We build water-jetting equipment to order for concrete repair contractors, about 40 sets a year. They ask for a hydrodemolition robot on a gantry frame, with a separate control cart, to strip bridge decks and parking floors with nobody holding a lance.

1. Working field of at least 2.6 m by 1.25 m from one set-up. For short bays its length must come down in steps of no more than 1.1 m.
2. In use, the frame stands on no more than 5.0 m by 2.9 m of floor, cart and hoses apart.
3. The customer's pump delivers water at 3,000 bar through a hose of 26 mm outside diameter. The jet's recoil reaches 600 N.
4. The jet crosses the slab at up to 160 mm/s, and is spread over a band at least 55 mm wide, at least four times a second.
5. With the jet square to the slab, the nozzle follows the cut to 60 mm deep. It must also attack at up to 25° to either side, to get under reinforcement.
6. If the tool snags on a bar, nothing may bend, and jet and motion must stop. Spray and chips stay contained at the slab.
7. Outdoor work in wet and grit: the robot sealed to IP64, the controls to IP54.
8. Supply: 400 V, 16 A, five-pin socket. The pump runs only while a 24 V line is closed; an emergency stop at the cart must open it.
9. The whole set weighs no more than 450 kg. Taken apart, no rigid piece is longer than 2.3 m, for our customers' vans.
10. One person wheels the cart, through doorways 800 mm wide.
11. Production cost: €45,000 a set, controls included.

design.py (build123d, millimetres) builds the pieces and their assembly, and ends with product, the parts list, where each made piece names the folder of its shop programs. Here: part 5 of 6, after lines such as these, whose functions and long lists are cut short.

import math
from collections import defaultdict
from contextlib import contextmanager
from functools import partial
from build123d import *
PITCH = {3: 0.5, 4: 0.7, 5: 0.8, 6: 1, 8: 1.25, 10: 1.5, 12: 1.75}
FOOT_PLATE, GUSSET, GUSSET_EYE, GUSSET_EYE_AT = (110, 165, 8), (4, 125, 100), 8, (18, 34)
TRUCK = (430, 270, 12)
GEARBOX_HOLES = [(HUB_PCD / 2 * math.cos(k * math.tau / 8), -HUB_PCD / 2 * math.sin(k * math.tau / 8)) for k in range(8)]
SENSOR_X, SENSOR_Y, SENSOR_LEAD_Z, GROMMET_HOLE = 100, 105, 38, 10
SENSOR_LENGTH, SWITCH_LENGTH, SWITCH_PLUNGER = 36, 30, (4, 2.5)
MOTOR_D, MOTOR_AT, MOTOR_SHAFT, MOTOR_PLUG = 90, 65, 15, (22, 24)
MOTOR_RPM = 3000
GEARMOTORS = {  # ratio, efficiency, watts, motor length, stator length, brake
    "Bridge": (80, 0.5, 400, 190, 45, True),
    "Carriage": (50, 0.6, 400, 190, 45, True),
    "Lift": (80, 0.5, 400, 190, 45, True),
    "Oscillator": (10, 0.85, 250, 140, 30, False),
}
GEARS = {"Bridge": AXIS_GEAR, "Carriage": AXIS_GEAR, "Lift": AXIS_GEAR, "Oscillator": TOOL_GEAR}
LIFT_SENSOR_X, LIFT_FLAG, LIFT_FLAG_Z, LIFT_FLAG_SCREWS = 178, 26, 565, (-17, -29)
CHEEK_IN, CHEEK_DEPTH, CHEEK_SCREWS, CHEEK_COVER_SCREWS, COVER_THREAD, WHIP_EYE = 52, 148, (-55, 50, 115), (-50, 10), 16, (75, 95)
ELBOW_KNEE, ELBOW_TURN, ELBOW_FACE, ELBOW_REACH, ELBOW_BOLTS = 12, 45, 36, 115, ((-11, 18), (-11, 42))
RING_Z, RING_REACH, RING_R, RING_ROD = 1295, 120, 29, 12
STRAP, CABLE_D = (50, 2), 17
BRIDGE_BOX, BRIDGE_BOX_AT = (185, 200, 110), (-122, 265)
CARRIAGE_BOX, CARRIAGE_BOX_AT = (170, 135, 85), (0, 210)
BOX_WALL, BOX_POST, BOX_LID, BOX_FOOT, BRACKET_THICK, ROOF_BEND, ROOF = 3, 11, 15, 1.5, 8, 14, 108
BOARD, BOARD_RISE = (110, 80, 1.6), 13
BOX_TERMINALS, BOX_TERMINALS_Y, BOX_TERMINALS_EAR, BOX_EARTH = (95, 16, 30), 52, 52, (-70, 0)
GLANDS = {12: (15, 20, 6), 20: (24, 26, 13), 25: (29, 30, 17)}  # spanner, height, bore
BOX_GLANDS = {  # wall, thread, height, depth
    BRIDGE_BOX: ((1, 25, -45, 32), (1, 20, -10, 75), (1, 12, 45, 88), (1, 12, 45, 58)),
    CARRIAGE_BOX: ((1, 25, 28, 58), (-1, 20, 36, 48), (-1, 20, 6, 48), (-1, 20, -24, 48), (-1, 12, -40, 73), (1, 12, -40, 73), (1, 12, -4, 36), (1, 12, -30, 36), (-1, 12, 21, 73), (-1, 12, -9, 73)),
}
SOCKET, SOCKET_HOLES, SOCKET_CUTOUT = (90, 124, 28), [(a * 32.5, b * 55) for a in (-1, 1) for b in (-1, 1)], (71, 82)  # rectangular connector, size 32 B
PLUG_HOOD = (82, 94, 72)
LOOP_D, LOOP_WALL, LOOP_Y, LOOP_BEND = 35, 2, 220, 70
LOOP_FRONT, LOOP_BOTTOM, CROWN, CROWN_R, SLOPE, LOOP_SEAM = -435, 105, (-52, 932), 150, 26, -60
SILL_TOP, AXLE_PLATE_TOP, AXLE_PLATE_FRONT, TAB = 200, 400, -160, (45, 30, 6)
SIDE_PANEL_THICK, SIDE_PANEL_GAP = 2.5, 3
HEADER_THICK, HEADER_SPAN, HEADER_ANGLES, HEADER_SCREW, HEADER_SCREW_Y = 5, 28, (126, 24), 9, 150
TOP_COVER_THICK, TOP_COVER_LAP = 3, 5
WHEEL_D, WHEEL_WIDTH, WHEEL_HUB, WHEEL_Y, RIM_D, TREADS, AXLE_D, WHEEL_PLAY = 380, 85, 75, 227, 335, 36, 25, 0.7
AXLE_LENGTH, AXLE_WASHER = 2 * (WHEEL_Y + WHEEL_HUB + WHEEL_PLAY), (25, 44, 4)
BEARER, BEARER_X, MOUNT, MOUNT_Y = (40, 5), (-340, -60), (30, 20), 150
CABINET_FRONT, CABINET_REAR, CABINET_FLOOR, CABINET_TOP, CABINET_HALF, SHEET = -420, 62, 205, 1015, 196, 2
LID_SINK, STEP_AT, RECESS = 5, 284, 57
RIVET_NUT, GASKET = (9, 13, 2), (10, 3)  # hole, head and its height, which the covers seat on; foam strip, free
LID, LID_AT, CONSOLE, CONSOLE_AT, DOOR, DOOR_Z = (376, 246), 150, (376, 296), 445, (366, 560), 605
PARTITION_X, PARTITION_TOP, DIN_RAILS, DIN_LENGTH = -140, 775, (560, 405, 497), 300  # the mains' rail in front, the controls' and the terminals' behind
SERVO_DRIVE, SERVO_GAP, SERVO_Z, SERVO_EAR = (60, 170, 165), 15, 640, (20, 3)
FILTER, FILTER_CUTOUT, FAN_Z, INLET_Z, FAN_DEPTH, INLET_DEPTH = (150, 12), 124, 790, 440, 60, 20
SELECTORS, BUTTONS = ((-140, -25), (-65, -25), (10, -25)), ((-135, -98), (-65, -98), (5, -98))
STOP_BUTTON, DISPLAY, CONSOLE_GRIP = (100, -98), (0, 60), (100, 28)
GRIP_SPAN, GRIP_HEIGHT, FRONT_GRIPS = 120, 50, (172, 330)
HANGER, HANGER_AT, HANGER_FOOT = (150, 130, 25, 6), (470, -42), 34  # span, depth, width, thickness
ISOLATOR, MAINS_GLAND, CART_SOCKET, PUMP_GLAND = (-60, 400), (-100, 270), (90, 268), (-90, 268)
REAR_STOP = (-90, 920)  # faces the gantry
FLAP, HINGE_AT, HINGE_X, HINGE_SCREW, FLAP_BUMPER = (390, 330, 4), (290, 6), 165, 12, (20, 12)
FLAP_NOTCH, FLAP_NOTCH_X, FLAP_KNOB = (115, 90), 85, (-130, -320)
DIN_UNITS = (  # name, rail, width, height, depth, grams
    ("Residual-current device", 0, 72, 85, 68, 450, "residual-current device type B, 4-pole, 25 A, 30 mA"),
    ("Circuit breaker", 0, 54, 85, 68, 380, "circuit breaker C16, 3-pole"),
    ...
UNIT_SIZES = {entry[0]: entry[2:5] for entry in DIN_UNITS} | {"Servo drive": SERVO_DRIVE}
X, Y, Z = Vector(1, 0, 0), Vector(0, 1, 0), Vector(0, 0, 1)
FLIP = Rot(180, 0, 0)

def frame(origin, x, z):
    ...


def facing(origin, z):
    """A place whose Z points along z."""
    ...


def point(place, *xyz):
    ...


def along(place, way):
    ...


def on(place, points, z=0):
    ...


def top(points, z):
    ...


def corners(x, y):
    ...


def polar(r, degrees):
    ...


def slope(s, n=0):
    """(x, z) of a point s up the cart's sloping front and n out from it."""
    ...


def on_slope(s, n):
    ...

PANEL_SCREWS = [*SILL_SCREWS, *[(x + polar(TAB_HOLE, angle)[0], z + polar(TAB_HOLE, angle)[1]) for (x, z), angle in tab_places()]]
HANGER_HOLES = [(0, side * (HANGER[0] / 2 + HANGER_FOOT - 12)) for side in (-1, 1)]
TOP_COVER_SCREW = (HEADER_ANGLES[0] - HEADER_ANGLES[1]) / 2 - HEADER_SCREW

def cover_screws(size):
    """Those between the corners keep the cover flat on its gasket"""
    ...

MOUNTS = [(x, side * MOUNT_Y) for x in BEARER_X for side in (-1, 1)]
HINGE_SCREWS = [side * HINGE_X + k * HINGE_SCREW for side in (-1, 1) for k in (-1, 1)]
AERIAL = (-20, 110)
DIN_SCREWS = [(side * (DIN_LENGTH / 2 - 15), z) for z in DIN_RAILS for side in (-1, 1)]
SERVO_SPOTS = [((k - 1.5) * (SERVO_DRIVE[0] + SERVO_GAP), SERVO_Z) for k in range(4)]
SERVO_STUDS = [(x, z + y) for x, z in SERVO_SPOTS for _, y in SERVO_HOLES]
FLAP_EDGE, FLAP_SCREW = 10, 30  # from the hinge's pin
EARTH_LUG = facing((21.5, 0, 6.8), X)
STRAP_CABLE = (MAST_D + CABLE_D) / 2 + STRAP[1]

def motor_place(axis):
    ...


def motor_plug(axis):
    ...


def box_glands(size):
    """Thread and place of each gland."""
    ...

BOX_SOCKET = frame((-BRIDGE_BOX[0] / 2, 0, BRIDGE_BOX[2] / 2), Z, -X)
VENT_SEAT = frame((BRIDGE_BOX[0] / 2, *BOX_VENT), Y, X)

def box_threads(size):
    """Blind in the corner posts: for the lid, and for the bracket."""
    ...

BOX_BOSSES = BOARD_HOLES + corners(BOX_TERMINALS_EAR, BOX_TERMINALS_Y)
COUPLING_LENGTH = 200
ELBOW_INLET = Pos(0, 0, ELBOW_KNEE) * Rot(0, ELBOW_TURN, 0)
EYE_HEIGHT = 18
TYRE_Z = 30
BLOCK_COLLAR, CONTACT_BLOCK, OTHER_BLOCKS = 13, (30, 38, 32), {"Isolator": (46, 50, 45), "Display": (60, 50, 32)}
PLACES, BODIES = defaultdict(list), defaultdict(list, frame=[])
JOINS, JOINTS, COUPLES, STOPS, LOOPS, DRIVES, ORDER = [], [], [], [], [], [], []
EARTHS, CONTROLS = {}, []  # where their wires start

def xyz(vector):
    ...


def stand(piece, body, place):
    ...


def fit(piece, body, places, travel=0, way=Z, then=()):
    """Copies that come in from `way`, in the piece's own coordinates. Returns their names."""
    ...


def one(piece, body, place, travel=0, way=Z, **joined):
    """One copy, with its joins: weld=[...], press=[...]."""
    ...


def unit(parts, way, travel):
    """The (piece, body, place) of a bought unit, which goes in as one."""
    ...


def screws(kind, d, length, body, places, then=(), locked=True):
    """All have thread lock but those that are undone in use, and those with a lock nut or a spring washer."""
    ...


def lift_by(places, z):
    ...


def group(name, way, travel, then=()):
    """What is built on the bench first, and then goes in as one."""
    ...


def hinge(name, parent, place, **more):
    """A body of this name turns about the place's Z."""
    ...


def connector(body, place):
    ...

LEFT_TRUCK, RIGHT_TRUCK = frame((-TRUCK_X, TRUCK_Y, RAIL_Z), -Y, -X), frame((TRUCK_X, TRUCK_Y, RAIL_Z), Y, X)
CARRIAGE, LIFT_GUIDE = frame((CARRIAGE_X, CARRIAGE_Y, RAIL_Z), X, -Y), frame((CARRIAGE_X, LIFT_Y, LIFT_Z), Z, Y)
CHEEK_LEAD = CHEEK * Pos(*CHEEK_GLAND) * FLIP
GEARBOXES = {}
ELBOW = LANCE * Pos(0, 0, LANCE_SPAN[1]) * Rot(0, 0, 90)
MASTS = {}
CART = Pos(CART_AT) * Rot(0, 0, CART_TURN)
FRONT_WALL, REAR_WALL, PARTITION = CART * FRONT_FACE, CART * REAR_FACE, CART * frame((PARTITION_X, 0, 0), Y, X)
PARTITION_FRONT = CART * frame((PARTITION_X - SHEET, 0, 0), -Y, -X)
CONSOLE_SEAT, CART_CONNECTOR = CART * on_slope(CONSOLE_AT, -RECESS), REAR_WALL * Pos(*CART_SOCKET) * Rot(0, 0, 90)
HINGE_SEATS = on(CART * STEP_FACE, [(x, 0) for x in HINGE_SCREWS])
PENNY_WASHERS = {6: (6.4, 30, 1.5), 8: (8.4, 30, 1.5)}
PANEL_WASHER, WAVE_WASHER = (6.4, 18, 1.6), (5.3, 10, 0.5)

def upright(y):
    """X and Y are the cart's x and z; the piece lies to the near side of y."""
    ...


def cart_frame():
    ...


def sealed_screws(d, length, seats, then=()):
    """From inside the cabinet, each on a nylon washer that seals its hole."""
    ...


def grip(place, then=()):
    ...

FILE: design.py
def studs(d, length, sheet, seats, body="frame"):
    """Pressed in from behind, before the sheets are welded."""
    for seat in lift_by(seats, -SHEET):
        one(f"Stud M{d}x{length}", body, seat, length + 2, -Z, press=[sheet])


def earth(name, sheet, place, travel=5):
    EARTHS[name] = place * EARTH_LUG
    one("Earth stud", "frame", place, travel, weld=[sheet])


def control(piece, place, also=()):
    head, *faces = unit([(piece, "frame", place), *[(name, "frame", place * spot) for name, spot in also]], along(place, Z), 16)
    JOINS.extend([face, head, "glue"] for face in faces)
    behind = place * Pos(0, 0, -SHEET) * FLIP
    one(f"{piece} block", "frame", behind, 14)
    CONTROLS.append(behind * Pos(0, 0, BLOCK_COLLAR + OTHER_BLOCKS.get(piece, CONTACT_BLOCK)[2]))


def screwed_cover(piece, gasket_piece, wall, seat, size, earth_at, fittings=None):
    for spot in on(seat, cover_screws(size)):
        one("Rivet nut", "frame", spot, 22, crimp=[wall])
    one(gasket_piece, "frame", seat, 10, glue=[wall])
    place = seat * Pos(0, 0, RIVET_NUT[2])
    with group(piece.lower(), along(seat, Z), FAN_DEPTH):
        cover = one(piece, "frame", place)
        earth(piece, cover, place * frame(earth_at, -Y, -Z))
        if fittings:
            fittings(cover, place * Pos(0, 0, SHEET))
    screws("Button screw", 6, 16, "frame", on(place, cover_screws(size), SHEET), locked=False)


def console_fittings(_, face):
    for spot in on(face, SELECTORS):
        control("Selector switch", spot)
    for piece, spot in zip(("Push button", "Red push button", "Push button"), on(face, BUTTONS)):
        control(piece, spot)
    control("Stop button", face * Pos(*STOP_BUTTON))
    control("Display", face * Pos(*DISPLAY), [("Display screen", Pos(0, 14, 18.5)), ("Display keys", Pos(0, -24, 18.5))])
    grip(face * Pos(*CONSOLE_GRIP))


def lid_fittings(lid, face):
    for x in (-HEADER_SCREW_Y, HEADER_SCREW_Y):
        one("Flap bumper", "frame", face * Pos(x, 40 - LID[1] / 2), 10, glue=[lid])


def door_fittings(door, face):
    for piece, z in (("Filter fan", FAN_Z), ("Inlet filter", INLET_Z)):
        one(piece, "frame", face * Pos(0, z - DOOR_Z), FAN_DEPTH + 5, snap=[door])


def sheet_gland(d, place, then=()):
    one(f"Cable gland M{d}", "frame", place, 12)
    fit(f"Gland nut M{d}", "frame", [place * Pos(0, 0, -SHEET) * FLIP], 10, then=then)


def cabinet():
    base = one("Cabinet base", "frame", CART)
    studs(4, 12, base, HINGE_SEATS)
    earth("mains", base, CART * Pos(-320, 20, CABINET_FLOOR + SHEET))
    earth("covers", base, CART * Pos(-280, -70, CABINET_FLOOR + SHEET))
    with group("mounting plate", along(CART, Y), 700):
        partition = one("Mounting plate", "frame", PARTITION)
        studs(4, 8, partition, on(PARTITION_FRONT, DIN_SCREWS[:2]) + on(PARTITION, DIN_SCREWS[2:]))
        studs(5, 15, partition, on(PARTITION, SERVO_STUDS))
    head = one("Cabinet head", "frame", CART, 400, Y, weld=[base])
    with group("cabinet back", along(CART, X), 10):
        back = one("Cabinet back", "frame", REAR_WALL)
        studs(5, 15, back, on(CART_CONNECTOR, SOCKET_HOLES))
    JOINS.extend([[partition, base, "weld"], [back, base, "weld"], [back, head, "weld"]])
    for y, way in ((-CABINET_HALF, Z), (CABINET_HALF + SHEET, -Z)):
        one("Cabinet side", "frame", upright(y), 10, way, weld=[base, head, back, partition])
    for x in (-FRONT_GRIPS[0], FRONT_GRIPS[0]):
        grip(FRONT_WALL * Pos(x, FRONT_GRIPS[1]), [along(FRONT_WALL, Vector(-x / 2, 0, -40)), Z * CABINET_TOP / 2])
    control("Isolator", FRONT_WALL * Pos(*ISOLATOR))
    control("Stop button", REAR_WALL * Pos(*REAR_STOP))
    sheet_gland(25, FRONT_WALL * Pos(*MAINS_GLAND), [along(FRONT_WALL, Vector(-MAINS_GLAND[0], 0, -40)), Z * CABINET_TOP / 2])
    sheet_gland(20, REAR_WALL * Pos(*PUMP_GLAND), [Z * DOOR[1] / 2, along(CART, X) * 60])
    connector("frame", CART_CONNECTOR)
    fit("Lock nut M5", "frame", on(CART_CONNECTOR, SOCKET_HOLES, 4), 12)
    return base, head, back


def cabinet_units():
    """The mains' units go in by the front lid, the others by the rear door."""
    for k, (wall, travel, then) in enumerate(((PARTITION_FRONT, 60, [along(CONSOLE_SEAT, Z) * 300]), (PARTITION, 250, []), (PARTITION, 250, []))):
        (rail,) = fit("DIN rail", "frame", [wall * Pos(0, DIN_RAILS[k])], travel, then=then)
        fit("Lock nut M4", "frame", on(wall, DIN_SCREWS[2 * k : 2 * k + 2], 1), travel, then=then)
        x = 2 - DIN_LENGTH / 2
        for name, _, wide, *_ in [entry for entry in DIN_UNITS if entry[1] == k]:
            (copy,) = fit(name, "frame", [wall * Pos(x + (wide + 1) / 2, DIN_RAILS[k], 7.5)], travel, then=then)
            JOINS.append([copy, rail, "snap"])
            x += wide + 1
    fit("Servo drive", "frame", on(PARTITION, SERVO_SPOTS), 250)
    fit("Lock nut M5", "frame", on(PARTITION, SERVO_STUDS, SERVO_EAR[1]), 250)


def flap():
    pins = [CART * on_slope(*HINGE_AT) * Pos(x, 0) for x in (-HINGE_X, HINGE_X)]
    place, holes = CART * on_slope(*HINGE_AT) * Pos(0, 0, 5), [(x, -FLAP_SCREW) for x in HINGE_SCREWS]
    with group("flap", along(place, Y), 12, [along(place, Z) * 80]):
        sheet = one("Clear flap", "flap", place)
        for pin in pins:
            unit([("Hinge leaf", "frame", pin), ("Hinge wing", "flap", pin)], along(pin, -Z), 10)
        screws("Button screw", 4, 12, "flap", on(place, holes, FLAP[2]), locked=False)
        fit("Lock nut M4", "flap", [spot * FLIP for spot in on(place, holes, -3)], 8)
        one("Flap knob", "flap", place * Pos(*FLAP_KNOB) * FLIP, 10)
        screws("Button screw", 5, 12, "flap", on(place, [FLAP_KNOB], FLAP[2]), locked=False)
    fit("Lock nut M4", "frame", lift_by(HINGE_SEATS, 2), 10)
    hinge("flap", "frame", facing(pins[0].position, along(pins[0], -X)), range=[0, 180], holds_by="hand")
    STOPS.extend([{"joint": "flap", "at": 0, "between": [sheet, "Flap bumper-1"]}, {"joint": "flap", "at": 180, "between": [sheet, "Bow grip-3"]}])


def panel_screws(seats, washers=1):
    for _ in range(washers):
        fit("Panel washer", "frame", seats, 5)
        seats = lift_by(seats, PANEL_WASHER[2])
    screws("Button screw", 6, 12, "frame", seats)


def cart_side(side):
    outside = LOOP_Y + TAB[2] / 2
    plane = upright(-outside if side < 0 else outside + SIDE_PANEL_THICK)
    out = along(CART, Y) * side
    if side < 0:
        one("Near side panel", "frame", plane, WHEEL_HUB + 15)
    else:
        with group("far side panel", out, WHEEL_HUB + 15):
            one("Far side panel", "frame", plane)
            place = plane * Pos(*slope(*HANGER_AT)) * Rot(0, 0, -SLOPE) * FLIP
            one("Cable hanger", "frame", place, 10)
            panel_screws([spot * FLIP for spot in on(place, HANGER_HOLES, -SIDE_PANEL_THICK)], washers=2)  # their tips end flush, off the cable
    panel_screws([facing(point(CART, x, side * (outside + SIDE_PANEL_THICK), z), out) for x, z in PANEL_SCREWS])
    name, hub = ("near wheel" if side < 0 else "far wheel"), facing(point(CART, 0, side * WHEEL_Y, WHEEL_D / 2), out)
    one("Axle washer", "frame", hub * Pos(0, 0, -AXLE_WASHER[2]), WHEEL_HUB + 10)
    rim, _ = unit([("Cart rim", name, hub), ("Cart tyre", name, hub)], out, WHEEL_HUB + 5)
    end = hub * Pos(0, 0, AXLE_LENGTH / 2 - WHEEL_Y)
    one("Penny washer M8", "frame", end, 25)
    screws("Button screw", 8, 16, "frame", [end * Pos(0, 0, PENNY_WASHERS[8][2])])
    one("Hub cap", name, hub * Pos(0, 0, TYRE_Z + WHEEL_WIDTH - 3), 18, snap=[rim])
    hinge(name, "frame", hub)


def build_cart():
    bearer = cart_frame()
    feet = on(CART, MOUNTS, CABINET_FLOOR - MOUNT[1])
    fit("Cabinet mount", "frame", feet, 23)
    fit("Lock nut M8", "frame", [foot * Pos(0, 0, -BEARER[1]) * FLIP for foot in feet], 20)
    with group("cabinet", along(CART, -X), 600):
        base, head, back = cabinet()
    for x, y in MOUNTS:
        way_out = [Z * CABINET_TOP / 2] if x < PARTITION_X else [Z * DOOR[1] / 2, along(CART, Vector(200, -y, 0))]
        sealed_screws(8, 10, [CART * Pos(x, y, CABINET_FLOOR + SHEET)], way_out)
    earth("floor", base, CART * frame((-250, 0, CABINET_FLOOR), Y, -Z))
    earth("frame", bearer, CART * frame((BEARER_X[0] + 3, 0, CABINET_FLOOR - MOUNT[1] - BEARER[1]), Y, -Z))
    aerial = CART * Pos(*AERIAL, CABINET_TOP)
    one("Aerial", "frame", aerial, 14)
    fit("Sensor nut", "frame", [aerial * Pos(0, 0, -SHEET) * FLIP], DOOR[1] / 2, then=[along(CART, X) * 150])
    cabinet_units()
    screwed_cover("Rear door", "Door gasket", back, REAR_WALL * Pos(0, DOOR_Z), DOOR, (-125, -150), door_fittings)
    screwed_cover("Front lid", "Lid gasket", base, CART * on_slope(LID_AT, -LID_SINK), LID, (110, 0), lid_fittings)
    screwed_cover("Control panel", "Panel gasket", head, CONSOLE_SEAT, CONSOLE, (140, 60), console_fittings)
    flap()
    crown = CART * Pos(CROWN[0], 0, CROWN[1]) * Rot(0, 90 - sum(HEADER_ANGLES) / 2, 0)
    one("Top cover", "frame", crown, 30)
    seats = [crown * Rot(0, a * TOP_COVER_SCREW, 0) * Pos(0, b * HEADER_SCREW_Y, CROWN_R + TOP_COVER_THICK) for a, b in corners(1, 1)]
    fit("Wave washer M5", "frame", seats, 5)
    screws("Button screw", 5, 12, "frame", lift_by(seats, WAVE_WASHER[2]), locked=False)
    for side in (-1, 1):
        cart_side(side)


# ---------------------------------------------------------------- cables and hose

BLUE, ORANGE, EARTH_WIRE = "#1c6fc4 rubber", "#f07a20 rubber", "#9ac020 rubber"
HOSE_D, MAINS_D, MOTOR_LEAD, PUMP_LEAD, SENSOR_LEAD, WIRE = 26, 14, 10, 9, 4, 4
HOSE_FLOOR = ((-2600, -990), (-2458, -605), (-2280, 40), (-2192, 571), (-2250, 1400), (-2500, 2300), (-2560, 2950), (-2400, 3400), (-2100, 3500), (-1800, 3100))
MAINS_FLOOR = ((-2866, 2239), (-2897, 1821), (-3060, 1342), (-3240, 1420), (-3150, 1590), (-2940, 1480), (-2850, 1150))
EXTENSION_FLOOR = ((-3080, 2520), (-3320, 2400), (-3275, 2191), (-3071, 2068), (-2921, 1880), (-2680, 1480), (-2370, 1000), (-2259, 428), (-2368, -112), (-2491, -442), (-2579, -791), (-2690, -1000))
CONTROL_FLOOR = ((-2300, 1100), (-2500, 1800), (-2802, 2095), (-3263, 2261), (-3300, 2750), (-3080, 3200), (-2930, 2900), (-3080, 2450), (-3400, 2500), (-3300, 3050), (-2850, 2950), (-2950, 2520), (-2640, 2620), (-2420, 3285), (-2100, 3400), (-1650, 2960))
PUMP_FLOOR = ((-2233, 400), (-2169, 86), (-1903, -493), (-1746, -896), (-1520, -1330))
COUPLER_AT, COUPLER_TURN = (-1290, 2665), -38


def cable(d, finish, *stations):
    """Stations are (body, point) or (body, point, direction); a direction left out follows its neighbours."""
    points = [Vector(station[1]) for station in stations]
    through = []
    for k, (body, _, *way) in enumerate(stations):
        before, after = points[k] - points[max(k - 1, 0)], points[min(k + 1, len(points) - 1)] - points[k]
        way = Vector(way[0]) if way else sum((leg.normalized() for leg in (before, after) if leg.length), Vector())
        through.append([body, [round(v, 1) for v in points[k]], xyz(way.normalized())])
    return {"d": d, "finish": finish, "through": through}


def out_of(body, place, *heights):
    return [(body, point(place, 0, 0, z), along(place, Z)) for z in heights]


def into(body, place, *heights):
    return [(body, point(place, 0, 0, z), along(place, -Z)) for z in heights]


def by(body, *points):
    return [(body, spot) for spot in points]


def on_floor(d, points, lift=()):
    """Where a cable crosses another, the stations in `lift` lie on top."""
    return by("frame", *[(x, y, d / 2 + d * (k in lift)) for k, (x, y) in enumerate(points)])


def lying(piece, at, toward, height):
    """A plug on the floor, pointing away from the cable's last station."""
    place = frame((*at, height), Z, Vector(*at) - Vector(*toward))
    one(piece, "frame", place, 20, X)
    return place


def strap(body, mast_name, z, turn):
    """Returns the place where the cable passes it, with Z up."""
    place = Pos(MASTS[mast_name].X, MASTS[mast_name].Y, z) * Rot(0, 0, turn)
    name = stand("Cable strap", body, place)
    ORDER.append({"put": [name], "in_place": "wound"})
    tubes = [f"{piece}-{k + 1}" for piece in ("Mast base", "Mast top", "Tall mast base", "Tall mast top") for k, spot in enumerate(PLACES[piece]) if spot.position.Z < z and (spot.position - place.position).cross(Z).length < 1]
    JOINS.append([name, tubes[-1], "tie"])  # closed by hook and loop
    return place * Pos(STRAP_CABLE, 0)


def terminal(name, column, row, copy=0):
    """A screw terminal of a unit in the cabinet: columns -1 to 1, row -1 below and 1 above."""
    wide, high, deep = UNIT_SIZES[name]
    return PLACES[name][copy] * Pos(column * wide / 3, row * (high / 2 - 8), deep - 23)


def jumper(wall, start, end):
    """From terminal to terminal, in front of the units on one side of the mounting plate."""
    ends = [terminal(*start), terminal(*end)]
    a, b = ((wall.inverse() * spot).position for spot in ends)
    out = max(a.Z, b.Z, 105) + 15
    middle = point(wall, (a.X + b.X) / 2, (a.Y + b.Y) / 2, out + 20)
    return cable(WIRE, "black rubber", *out_of("frame", ends[0], 0, out - a.Z), ("frame", middle, ends[1].position - ends[0].position), *into("frame", ends[1], out - b.Z, 0))


def cabinet_wire(start, end, *points, d=WIRE, finish="black rubber"):
    """Through points in the cart's coordinates."""
    return cable(d, finish, *out_of("frame", start, 0, 15), *by("frame", *[point(CART, *spot) for spot in points]), *into("frame", end, 15, 0))


def cabinet_wiring():
    mains = [(("Residual-current device", 0, 1), ("Circuit breaker", 0, 1)), (("Circuit breaker", 0, -1), ("Mains filter", 0, -1)), (("Mains filter", 0, 1), ("Contactor", 0, 1)), (("Mains filter", -1, 1), ("Power supply", 0, 1))]
    chain = [(("Servo drive", -1, 1, k + 1), ("Servo drive", 0, 1, k)) for k in range(3)]
    chain += [(("Servo drive", 0, -1, k), ("Terminal strip", column, -1)) for k, column in enumerate((-1, 0, 0, 1))]
    chain += [(("Safety relay", 0, -1), ("Controller", -1, -1)), (("Controller", 0, -1), ("Radio receiver", 0, -1)), (("Radio receiver", -1, 1), ("Safety relay", 1, 1))]
    chain += [(("Controller", 0, 1), ("Servo drive", 1, -1, 1)), (("Safety relay", 0, 1), ("Servo drive", -1, -1, 0))]
    chain += [(("Safety relay", 1, 1), ("Terminal strip", -1, 1)), (("Controller", 1, 1), ("Terminal strip", 0, 1))]
    # The jet's chain: guard line, four ready contacts, the controller, the console's buttons, the jet relay; and the safety relay's pump contacts
    chain += [(("Terminal strip", 1, 1), ("Servo drive", 1, -1, 3)), *[(("Servo drive", -1, -1, k + 1), ("Servo drive", 0, -1, k)) for k in range(3)]]
    chain += [(("Servo drive", 1, -1, 0), ("Controller", -1, 1)), (("Safety relay", -1, -1), ("Jet relay", -1, -1))]
    wires = [jumper(PARTITION_FRONT, *ends) for ends in mains] + [jumper(PARTITION, *ends) for ends in chain]
    isolator, rear_stop, *console, stop, display = CONTROLS
    *_, jet_stop, jet_start = console
    for a, b in zip(console, console[1:] + [display]):
        middle = (point(a, 0, 10, 22) + point(b, 0, -10, 22)) / 2
        wires.append(cable(WIRE, "black rubber", *out_of("frame", a * Pos(0, 10), 0), ("frame", middle, b.position - a.position), *into("frame", b * Pos(0, -10), 0)))
    fan = PLACES["Filter fan"][0] * Pos(FILTER_CUTOUT / 2 - 2, 0, -FAN_DEPTH) * FLIP
    return wires + earth_wires() + [
        cabinet_wire(isolator * Pos(0, 10), terminal("Residual-current device", 0, -1), (-290, 85, 468), d=8),
        cabinet_wire(terminal("Contactor", 1, 1), terminal("Servo drive", -1, 1, 0), (-250, -80, 630), (-195, -45, 740), (-140, -60, 792), (-40, -125, 775), (20, -135, 750), (35, -133, 728)),
        cabinet_wire(terminal("Power supply", 0, -1), terminal("Safety relay", 0, -1), (-280, -125, 480), (-225, -120, 340), (-140, -115, 300), (-30, -112, 315), (-8, -112, 345)),
        cabinet_wire(terminal("Power supply", -1, -1), terminal("Controller", -1, -1), (-280, -90, 480), (-225, -75, 340), (-140, -62, 300), (-65, -59, 320), (-43, -59, 348)),
        cabinet_wire(terminal("Contactor", 0, -1), terminal("Safety relay", 1, -1), (-255, -62, 490), (-205, -60, 350), (-140, -85, 308), (-30, -89, 320), (-8, -89, 346)),
        cabinet_wire(stop * Pos(0, -10), terminal("Safety relay", -1, 1), (-158, -122, 764), (-156, -145, 785), (-125, -160, 792), (-60, -172, 730), (-20, -172, 540), (-8, -145, 475)),
        cabinet_wire(rear_stop, stop * Pos(0, 10), (-100, -95, 880), (-150, -80, 800)),
        cabinet_wire(display, terminal("Controller", -1, 1), (-70, -70, 850), (-45, -160, 740), (-40, -160, 540), (-40, -75, 485)),
        cabinet_wire(fan, terminal("Controller", 1, 1), (-40, 100, 775), (-45, 160, 720), (-45, 160, 540), (-45, 75, 485)),
        cabinet_wire(PLACES["Aerial"][0] * Pos(0, 0, -10) * FLIP, terminal("Radio receiver", 0, 1), (-20, 170, 800), (-20, 172, 540), (-18, 108, 475), d=3),
        cabinet_wire(terminal("Controller", 0, 1), jet_stop, (-55, -45, 490), (-60, -165, 545), (-75, -160, 740), (-135, -100, 798), (-155, 25, 752)),
        cabinet_wire(jet_start, terminal("Jet relay", 0, 1), (-165, -45, 750), (-150, -110, 800), (-50, -165, 760), (-10, -168, 545), (-5, -105, 478)),
    ], isolator


def earth_wires():
    """The mains' earth core ends on a stud; each cover, the terminals and the rubber-mounted frame are bonded to the cabinet."""
    bond = partial(cabinet_wire, finish=EARTH_WIRE)
    inlet, covers = PLACES["Cable gland M25"][-1] * Pos(0, -5, -10) * FLIP, EARTHS["covers"]
    return [
        bond(inlet, EARTHS["mains"], (-300, 90, 240), (-250, 55, 218)),
        bond(EARTHS["mains"], terminal("Terminal strip", 1, -1), (-200, 60, 250), (-140, 100, 275), (-80, 140, 340), (-75, 125, 455)),
        bond(covers, EARTHS["Front lid"], (-215, -100, 260), (-290, -140, 400), (-335, -120, 520)),
        bond(covers, EARTHS["Control panel"], (-180, -150, 280), (-180, -175, 600), (-185, -155, 820)),
        bond(covers, EARTHS["Rear door"], (-140, -100, 265), (0, -135, 300), (45, -125, 370)),
        bond(EARTHS["floor"], EARTHS["frame"], (-290, 90, 175)),
    ]


def supply_lines():
    """Mains, pump line and control cable, from the cart's terminals outward."""
    wires, isolator = cabinet_wiring()
    gland, pump_gland, plug = PLACES["Cable gland M25"][-1], PLACES["Cable gland M20"][-1], PLACES["Control plug"][1]
    coupling, mains_plug = lying("Mains coupling", *MAINS_FLOOR[:2], 32), lying("Mains plug", *EXTENSION_FLOOR[:-3:-1], 32)
    mains = [*out_of("frame", isolator * Pos(0, -10), 0, 5), ("frame", point(CART, -300, 90, 340)), *out_of("frame", gland, -60, 30), ("frame", point(CART, -490, 190, 240)), ("frame", point(CART, -430, 340, 70))]
    wires.append(cable(MAINS_D, ORANGE, *mains, *on_floor(MAINS_D, MAINS_FLOOR[:0:-1], [5]), *out_of("frame", coupling, -120, 0)))
    wires.append(cable(MAINS_D, ORANGE, *out_of("frame", coupling, COUPLING_LENGTH, COUPLING_LENGTH + 40), *on_floor(MAINS_D, EXTENSION_FLOOR[:-1], [3, 4]), *out_of("frame", mains_plug, -60, 0)))
    pump_plug = lying("Pump plug", (-1440, -1440), PUMP_FLOOR[-1], 13)
    enable = terminal("Jet relay", 0, -1)
    inside = [*out_of("frame", enable, 0, 30), *by("frame", point(CART, 22, -35, 350), point(CART, -5, -10, 315), point(CART, -25, -50, 280))]
    wires.append(cable(PUMP_LEAD, "#20304c rubber", *inside, *out_of("frame", pump_gland, -40, 40), ("frame", point(CART, 230, -95, 120)), *on_floor(PUMP_LEAD, PUMP_FLOOR, [0, 1]), *out_of("frame", pump_plug, -40, 0)))
    socket = PLACES["Control socket"][1]
    wires.append(cable(6, BLUE, *out_of("frame", terminal("Terminal strip", 1, -1), 0, 70), ("frame", point(CART, -5, 120, 420)), ("frame", point(CART, -10, 105, 300)), *out_of("frame", socket, -30, 12)))
    coupler = frame((*COUPLER_AT, PLUG_HOOD[0] / 2), Z, polar(1, COUPLER_TURN))
    one("Floor coupler", "frame", coupler, 20, X)
    reach = PLUG_HOOD[2] + 24
    wires.append(cable(CABLE_D, BLUE, *out_of("frame", plug, reach, reach + 30), ("frame", point(CART, 330, 250, 80)), *on_floor(CABLE_D, CONTROL_FLOOR, [7, 8, 10, 11]), *out_of("frame", coupler, -reach - 100, -reach)))
    earth("gantry", "Foot plate-5", PLACES["Foot plate"][4] * Pos(12 - FOOT_PLATE[0] / 2, 0, FOOT_PLATE[2]) * Rot(0, 0, 180))
    wires.append(cable(6, EARTH_WIRE, *out_of("frame", coupler * Pos(-22, 28), PLUG_HOOD[2], reach), *on_floor(6, [(-1215, 2440)]), *into("frame", EARTHS["gantry"], 20, 0)))
    top_strap, low_strap, inlet = strap("bridge", "tall", 1196, 110), strap("bridge", "tall", 920, 110), PLACES["Control plug"][0]
    rise = [*out_of("frame", coupler, reach, reach + 20), ("frame", (-1170, 2420, 90)), ("frame", (-1330, 2152, 237)), *by("bridge", (-1300, 1738, 635), (-1150, 1500, 1100), (-1025, 1405, 1290))]
    wires.append(cable(CABLE_D, BLUE, *rise, *into("bridge", top_strap, 30, -80), *into("bridge", low_strap, 30, -30), *by("bridge", (-925, 1400, 780), (-918, 1490, 740), (-980, 1550, 722)), *into("bridge", inlet, reach + 20, reach)))
    return wires


BOXES = {"carriage": CARRIAGE_BOX, "bridge": BRIDGE_BOX}


def box_gland(body, k):
    return PLACES[f"{body.title()} box"][0] * box_glands(BOXES[body])[k][1]


def board_end(body, x, y):
    return PLACES["Axis board"][list(BOXES).index(body)] * Pos(x, y, BOARD[2])


def from_board(body, k, d):
    """From the board's terminals out through the box's gland k."""
    side, thread_d, y, z = BOX_GLANDS[BOXES[body]][k]
    end = board_end(body, side * min(BOARD[0] / 2 - 8, BOXES[body][0] / 2 - 8 - max(3.3 * d, (z - BOARD_RISE) / 2)), y / 2 + 5 * (k % 2))
    return [*out_of(body, end, 0), *out_of(body, box_gland(body, k), -8, GLANDS[thread_d][1] + 2)]


def to_motor(body, name):
    return into(body, GEARBOXES[name] * motor_place(name) * motor_plug(name), MOTOR_PLUG[1] + 2, -4)


def to_sensor(body, truck, x):
    return into(body, truck * facing((x, SENSOR_Y, SENSOR_LEAD_Z), Y), TRUCK[1] / 2 - SENSOR_Y + 2, 6)

def carriage_feed():
    """Strapped fast to three masts. Its free loop, 2 m from the tall mast's top to the carriage's, spans 1.8 m at most, so nothing slides."""
    low, high = strap("bridge", "front", 700, 110), strap("bridge", "tall", 1265, -45)
    far, under = (strap("carriage", "carriage", z, 150) for z in (1105, 1050))
    mouth = GLANDS[25][1] + 2
    climb = [*out_of("bridge", box_gland("bridge", 0), -8, mouth), *by("bridge", (-1005, 1040, 640), (-985, 950, 615)), *out_of("bridge", low, -28, 30), *by("bridge", (-945, 990, 960), (-920, 1240, 1150)), *out_of("bridge", high, -28, 28)]
    arch = [*by("bridge", (-885, 1350, 1351)), ("bridge", (-854, 1400, 1293), -Z), ("bridge", (-820, 1470, 930), (0.3, 0.35, -1))]
    loop = [*arch, ("carriage", (-110, 1610, 985), (0.6, -0.5, 0.7)), *by("carriage", (120, 1410, 1195)), *into("carriage", far, 30), *into("carriage", under, -30)]
    return cable(CABLE_D, BLUE, *climb, *loop, *by("carriage", (232, 1315, 880), (290, 1235, 770)), *into("carriage", box_gland("carriage", 0), mouth, -8))


def robot_lines():
    def motor_lead(body, k, stations, to):
        return cable(MOTOR_LEAD, BLUE, *from_board(body, k, MOTOR_LEAD), *by(body, *stations), *to)

    def sensor_lead(body, k, stations, truck, x):
        return cable(SENSOR_LEAD, ORANGE if body == "bridge" else "black rubber", *from_board(body, k, SENSOR_LEAD), *by(body, *stations), *to_sensor(body, truck, x))

    def guard_lead(k, stations, to):
        return cable(SENSOR_LEAD, "black rubber", *from_board("carriage", k, SENSOR_LEAD), *by("carriage", *stations), *to)

    switch = PLACES["Collision switch"][0] * facing((0, 0, SWITCH_LENGTH - 4), -Y)
    return [
        carriage_feed(),
        motor_lead("bridge", 1, [(-1045, 1075, 680), (-995, 1040, 700), (-935, 1030, 735)], to_motor("bridge", "Bridge")),
        sensor_lead("bridge", 2, [(-1050, 1060, 730), (-1036, 1020, 650)], LEFT_TRUCK, SENSOR_X),
        sensor_lead("bridge", 3, [(-1055, 1112, 735), (-1085, 1110, 690), (-1075, 1135, 612), (-1050, 1190, 606)], LEFT_TRUCK, -SENSOR_X),
        motor_lead("carriage", 1, [(-60, 1232, 750), (-10, 1240, 805), (150, 1275, 800), (300, 1280, 775), (360, 1325, 745)], to_motor("carriage", "Lift")),
        motor_lead("carriage", 2, [(-68, 1280, 660), (-70, 1400, 545), (-70, 1520, 590)], [*by("post", (-55, 1660, 670)), *to_motor("head", "Oscillator")]),
        motor_lead("carriage", 3, [(-62, 1275, 625), (-60, 1335, 570)], to_motor("carriage", "Carriage")),
        *[sensor_lead("carriage", k, [point(CARRIAGE, side * (SENSOR_X + 24), 165, 52)], CARRIAGE, side * SENSOR_X) for k, side in ((4, -1), (5, 1))],
        sensor_lead("carriage", 6, [(222, 1256, 690), (212, 1320, 770), (235, 1420, 813), (252, 1470, 813)], LIFT_GUIDE, LIFT_SENSOR_X),
        sensor_lead("carriage", 7, [(232, 1260, 670), (226, 1285, 722), (218, 1320, 680), (240, 1420, 500), (252, 1470, 462)], LIFT_GUIDE, -LIFT_SENSOR_X),
        guard_lead(8, [(-45, 1225, 690), (-82, 1280, 655), (-82, 1400, 550), (-82, 1520, 590)], [*by("post", (-90, 1600, 600)), *by("head", (-45, 1620, 440)), *into("head", CHEEK_LEAD, 30, -CHEEK_IN + 6), *into("head", switch, 6)]),
        guard_lead(9, [(-50, 1215, 645), (-92, 1285, 620), (-95, 1400, 520), (-80, 1412, 300)], into("carriage", PLACES["Hood sensor"][0], SENSOR_LENGTH + 5, SENSOR_LENGTH)),
    ]


def box_cores():
    """Only 24 V reaches the boards. Power and encoder cores keep their own screens up to the socket's two inserts on the bridge, and to a terminal block each on the carriage."""
    socket = PLACES["Control socket"][0]
    ends = [("bridge", k, socket * Pos(0, y, 12) * FLIP, 30) for k, y in ((0, 12), (1, -12))]
    ends += [("carriage", k, block * Pos(x, 0, BOX_TERMINALS[2]), 8) for k, x in enumerate((26, -26, -11, 4)) for block in PLACES["Box terminals"]]
    ends += [("carriage", 0, board_end("carriage", -35, 0), 25)]
    cores = [cable(3, "black rubber", *into(body, box_gland(body, k), -6, -14), *into(body, end, rise, 0)) for body, k, end, rise in ends]
    return cores + [cable(6, BLUE, *into("bridge", socket, 12, -10), *into("bridge", board_end("bridge", -35, 0), 0))]


def box_earths():
    """The earth core of each box's incoming cable, to the box's own screw."""
    starts = {"Bridge": PLACES["Control socket"][0] * Pos(-14, 0, 12) * FLIP, "Carriage": PLACES["Box terminals"][0] * Pos(-41, 0, BOX_TERMINALS[2])}
    return [cable(3, EARTH_WIRE, *out_of(name.lower(), start, 0, 24), *into(name.lower(), EARTHS[name], 15, 2)) for name, start in starts.items()]


def water_hose():
    """The length that the carriage's far end needs stays inside the mast's eye, and the elbow holds its bow up behind the hood. A steel whip check ties its end to the head."""
    end, inlet = lying("Hose coupling", HOSE_FLOOR[0], HOSE_FLOOR[1], 16), ELBOW * ELBOW_INLET
    ring = PLACES["Hose eye"][0] * Pos(0, RING_R - (RING_ROD + HOSE_D) / 2 - 1)
    rise = [*into("frame", end, 0, -100), *on_floor(HOSE_D, HOSE_FLOOR[1:]), *by("frame", (-1480, 2350, 250)), *by("bridge", (-1400, 1780, 670), (-1200, 1400, 1100), (-1060, 1250, 1265)), *out_of("bridge", ring, -12, 12)]
    bow = [*by("bridge", (-770, 1225, 1200)), *by("carriage", (-200, 1750, 640), (-100, 2020, 680), (50, 2030, 740))]
    hose = cable(HOSE_D, "#8f8783 rubber", *rise, *bow, *into("lance", inlet, ELBOW_REACH + 40, ELBOW_REACH))
    eye, noose = point(PLACES["Eye bolt"][0], 0, 0, EYE_HEIGHT), inlet * Pos(0, 0, ELBOW_REACH + 15)
    round_hose = [point(noose, *polar((HOSE_D + WIRE) / 2, angle)) for angle in range(0, 181, 45)]
    return [hose, cable(WIRE, "stainless steel", ("head", eye, Y), *by("head", eye + (0, 30, 45)), *by("lance", *round_hose), *by("head", eye + (0, -22, 45)), ("head", eye, Y))]


def lay_cables():
    return [*supply_lines(), *robot_lines(), *box_cores(), *box_earths(), *water_hose()]


# ---------------------------------------------------------------- list of pieces

EXTRUSION, PLATE, SHEET_ALLOY = "aluminium 6063-T6", "aluminium 6061-T6", "aluminium 5052-H32"
STAINLESS, TURNED, STEEL, STEEL_SHEET = "stainless steel 304", "stainless steel 303", "mild steel S235", "steel DC01"
PURPLE, BLACK, LIGHT_GREY = "#5a2bb0 paint", "#161616 paint", "#b4b7ba paint"
MADE = {
    (EXTRUSION, "aluminium"): "Side rail, Stop rail, End beam, Bridge beam, Post, Spigot, Rail spigot, Splice, Splice keel, Post spigot, Post insert",
    (PLATE, "aluminium"): "Corner cube, Leg holder, Drive truck plate, Idle truck plate, Carriage plate, Lift plate, Bearing hub, End block, End plate, Buffer block, Hood yoke, Tool base, Tilt plate, Head plate, Drive cheek, Idle cheek, Crank link, Lance holder, Lance clamp, Spring core",
    (PLATE, "black anodised aluminium"): "Post cap",
    (SHEET_ALLOY, "aluminium"): "Bridge box bracket",
    (SHEET_ALLOY, PURPLE): "Carriage box bracket",
    (SHEET_ALLOY, "#34383c paint"): "Near side panel, Far side panel",
    (STAINLESS, "stainless steel"): "Rack, Bridge rack, Lift rack, Hose eye, Foot post, Foot sleeve, Foot plate, Foot gusset, Cross shaft, Roller cover, Sensor cover, Lift sensor cover, Scraper plate, Stop bar, Stop block, Splash hood, Hood liner, Hood roof, Curtain strip, Oscillator cover, Elbow stay",
    (TURNED, "stainless steel"): "Roller, Roller pin, Eccentric pin, Pinion shaft, Shaft coupling, Crank shaft, Crank pin, Trunnion, Joint cone, Seat roller",
    ("alloy steel 42CrMo4", "nickel"): "Pinion",
    ("spring steel", "zinc steel"): "Mast spring, Head spring",
    ("structural steel S355", "zinc steel"): "Leg, Leg top, Leg rib",
    (STEEL, "zinc steel"): "Claw, Limit flag, Flag saddle, Flag jaw, Lift flag",
    (STEEL, BLACK): "Mast base, Mast top, Tall mast base, Tall mast top, Mast foot, Corner mast bracket, Cable hanger",
    (STEEL, PURPLE): "Outrigger front flange, Outrigger rear flange, Outrigger tube, Cart loop, Cart handle, Cart stand, Cart cross bar, Axle plate, Panel tab, Cart header, Cart axle, Cabinet bearer",
    (STEEL_SHEET, LIGHT_GREY): "Cabinet base, Cabinet head, Cabinet side, Cabinet back, Mounting plate, Front lid, Rear door, Control panel",
    ("rubber NBR", "black rubber"): "Scraper, Lift buffer, Curtain, Hood seal",
    ("foam", "black rubber"): "Lid gasket, Door gasket, Panel gasket",
    ("ASA", "#e4e4e6 plastic"): "Top cover",
    ("PC", "clear"): "Clear flap",
    ("FR4", "green"): "Axis board",
}
STANDARDS = {"Cap screw": "ISO4762", "Button screw": "ISO7380", "Countersunk screw": "ISO10642", "Hexagon bolt": "ISO4017", "Set screw": "ISO4026", "Stud": "STUD"}
STANDARDS |= {"Nut": "ISO4032", "Lock nut": "ISO10511", "Washer": "ISO7089", "Nylon washer": "NYLON", "Wave washer": "DIN137"}


def thread(male, d, start, end, pitch=None):
    """Ends given as numbers lie on the Z axis."""
    start, end = (Z * v if isinstance(v, (int, float)) else v for v in (start, end))
    return {"male": male, "d": d, "pitch": pitch or PITCH[d], "from": xyz(start), "to": xyz(end)}


def tapped(spots, d, depth, pitch=None):
    return [thread(False, d, spot.position, point(spot, 0, 0, -depth), pitch) for spot in spots]


def bought(what, finish, material, grams=None, threads=(), **more):
    return {"bought": what, "finish": finish, "material": material, **({"grams": grams} if grams else {}), **({"threads": list(threads)} if threads else {}), **more}


def gearmotor_pieces(name, finish):
    ratio, _, watts, _, iron, braked = GEARMOTORS[name]
    centres, encoder = GEARS[name][0], "absolute multi-turn encoder"
    what = f"servo motor 400 V {watts} W {MOTOR_RPM} rpm with {encoder}{' and 24 V brake 1.5 N m' * braked}, on a worm gearbox {ratio}:1, size {centres}, with hollow shaft 20, IP65"
    case, wheel = {40: (1500, 700), 50: (2200, 1100)}[centres]
    pieces = {
        "gearbox": bought(what, "#8c8e8c paint", "aluminium", case, tapped([facing((x, y, 0), -Z) for x, y in GEARBOX_HOLES], 6, 12)),
        "gearbox output": bought(what, "steel", "steel with a bronze rim", wheel),
        "motor housing": bought(what, finish, "aluminium", 750),
        "motor stator": bought(what, "copper", "electrical steel and copper", round(22 * iron, -1)),
        "motor rotor": bought(what, "steel", "steel", 700),
        "motor brake": bought(what, "blackened steel", "steel", 650),
        "motor encoder": bought(what, "black plastic", "PA6", 80),
        "worm cap": bought(what, "black rubber", "rubber NBR", 10),
    }
    return {f"{name} {part}": entry for part, entry in pieces.items() if braked or part != "motor brake"}


def box_pieces(name, size):
    what = "die-cast enclosure {} x {} x {}, IP66, with gasketed lid and earth screw, tapped to order".format(*size[:2], size[2] + BOX_LID)
    threads = tapped(box_threads(size), 5, 13) + tapped(top(BOX_BOSSES, BOARD_RISE), 3, 8) + tapped(top([BOX_EARTH], BOARD_RISE), 4, 9)
    threads += [hole for d, place in box_glands(size) for hole in tapped([place], d, BOX_WALL, 1.5)]
    threads += (tapped(on(BOX_SOCKET, SOCKET_HOLES), 5, 13) + tapped([VENT_SEAT], 12, BOX_WALL, 1.5)) * (size == BRIDGE_BOX)
    return {f"{name} box": bought(what, "#8e8c84 paint", "aluminium", threads=threads), f"{name} box lid": bought(f"lid of the {what}", "#8e8c84 paint", "aluminium")}
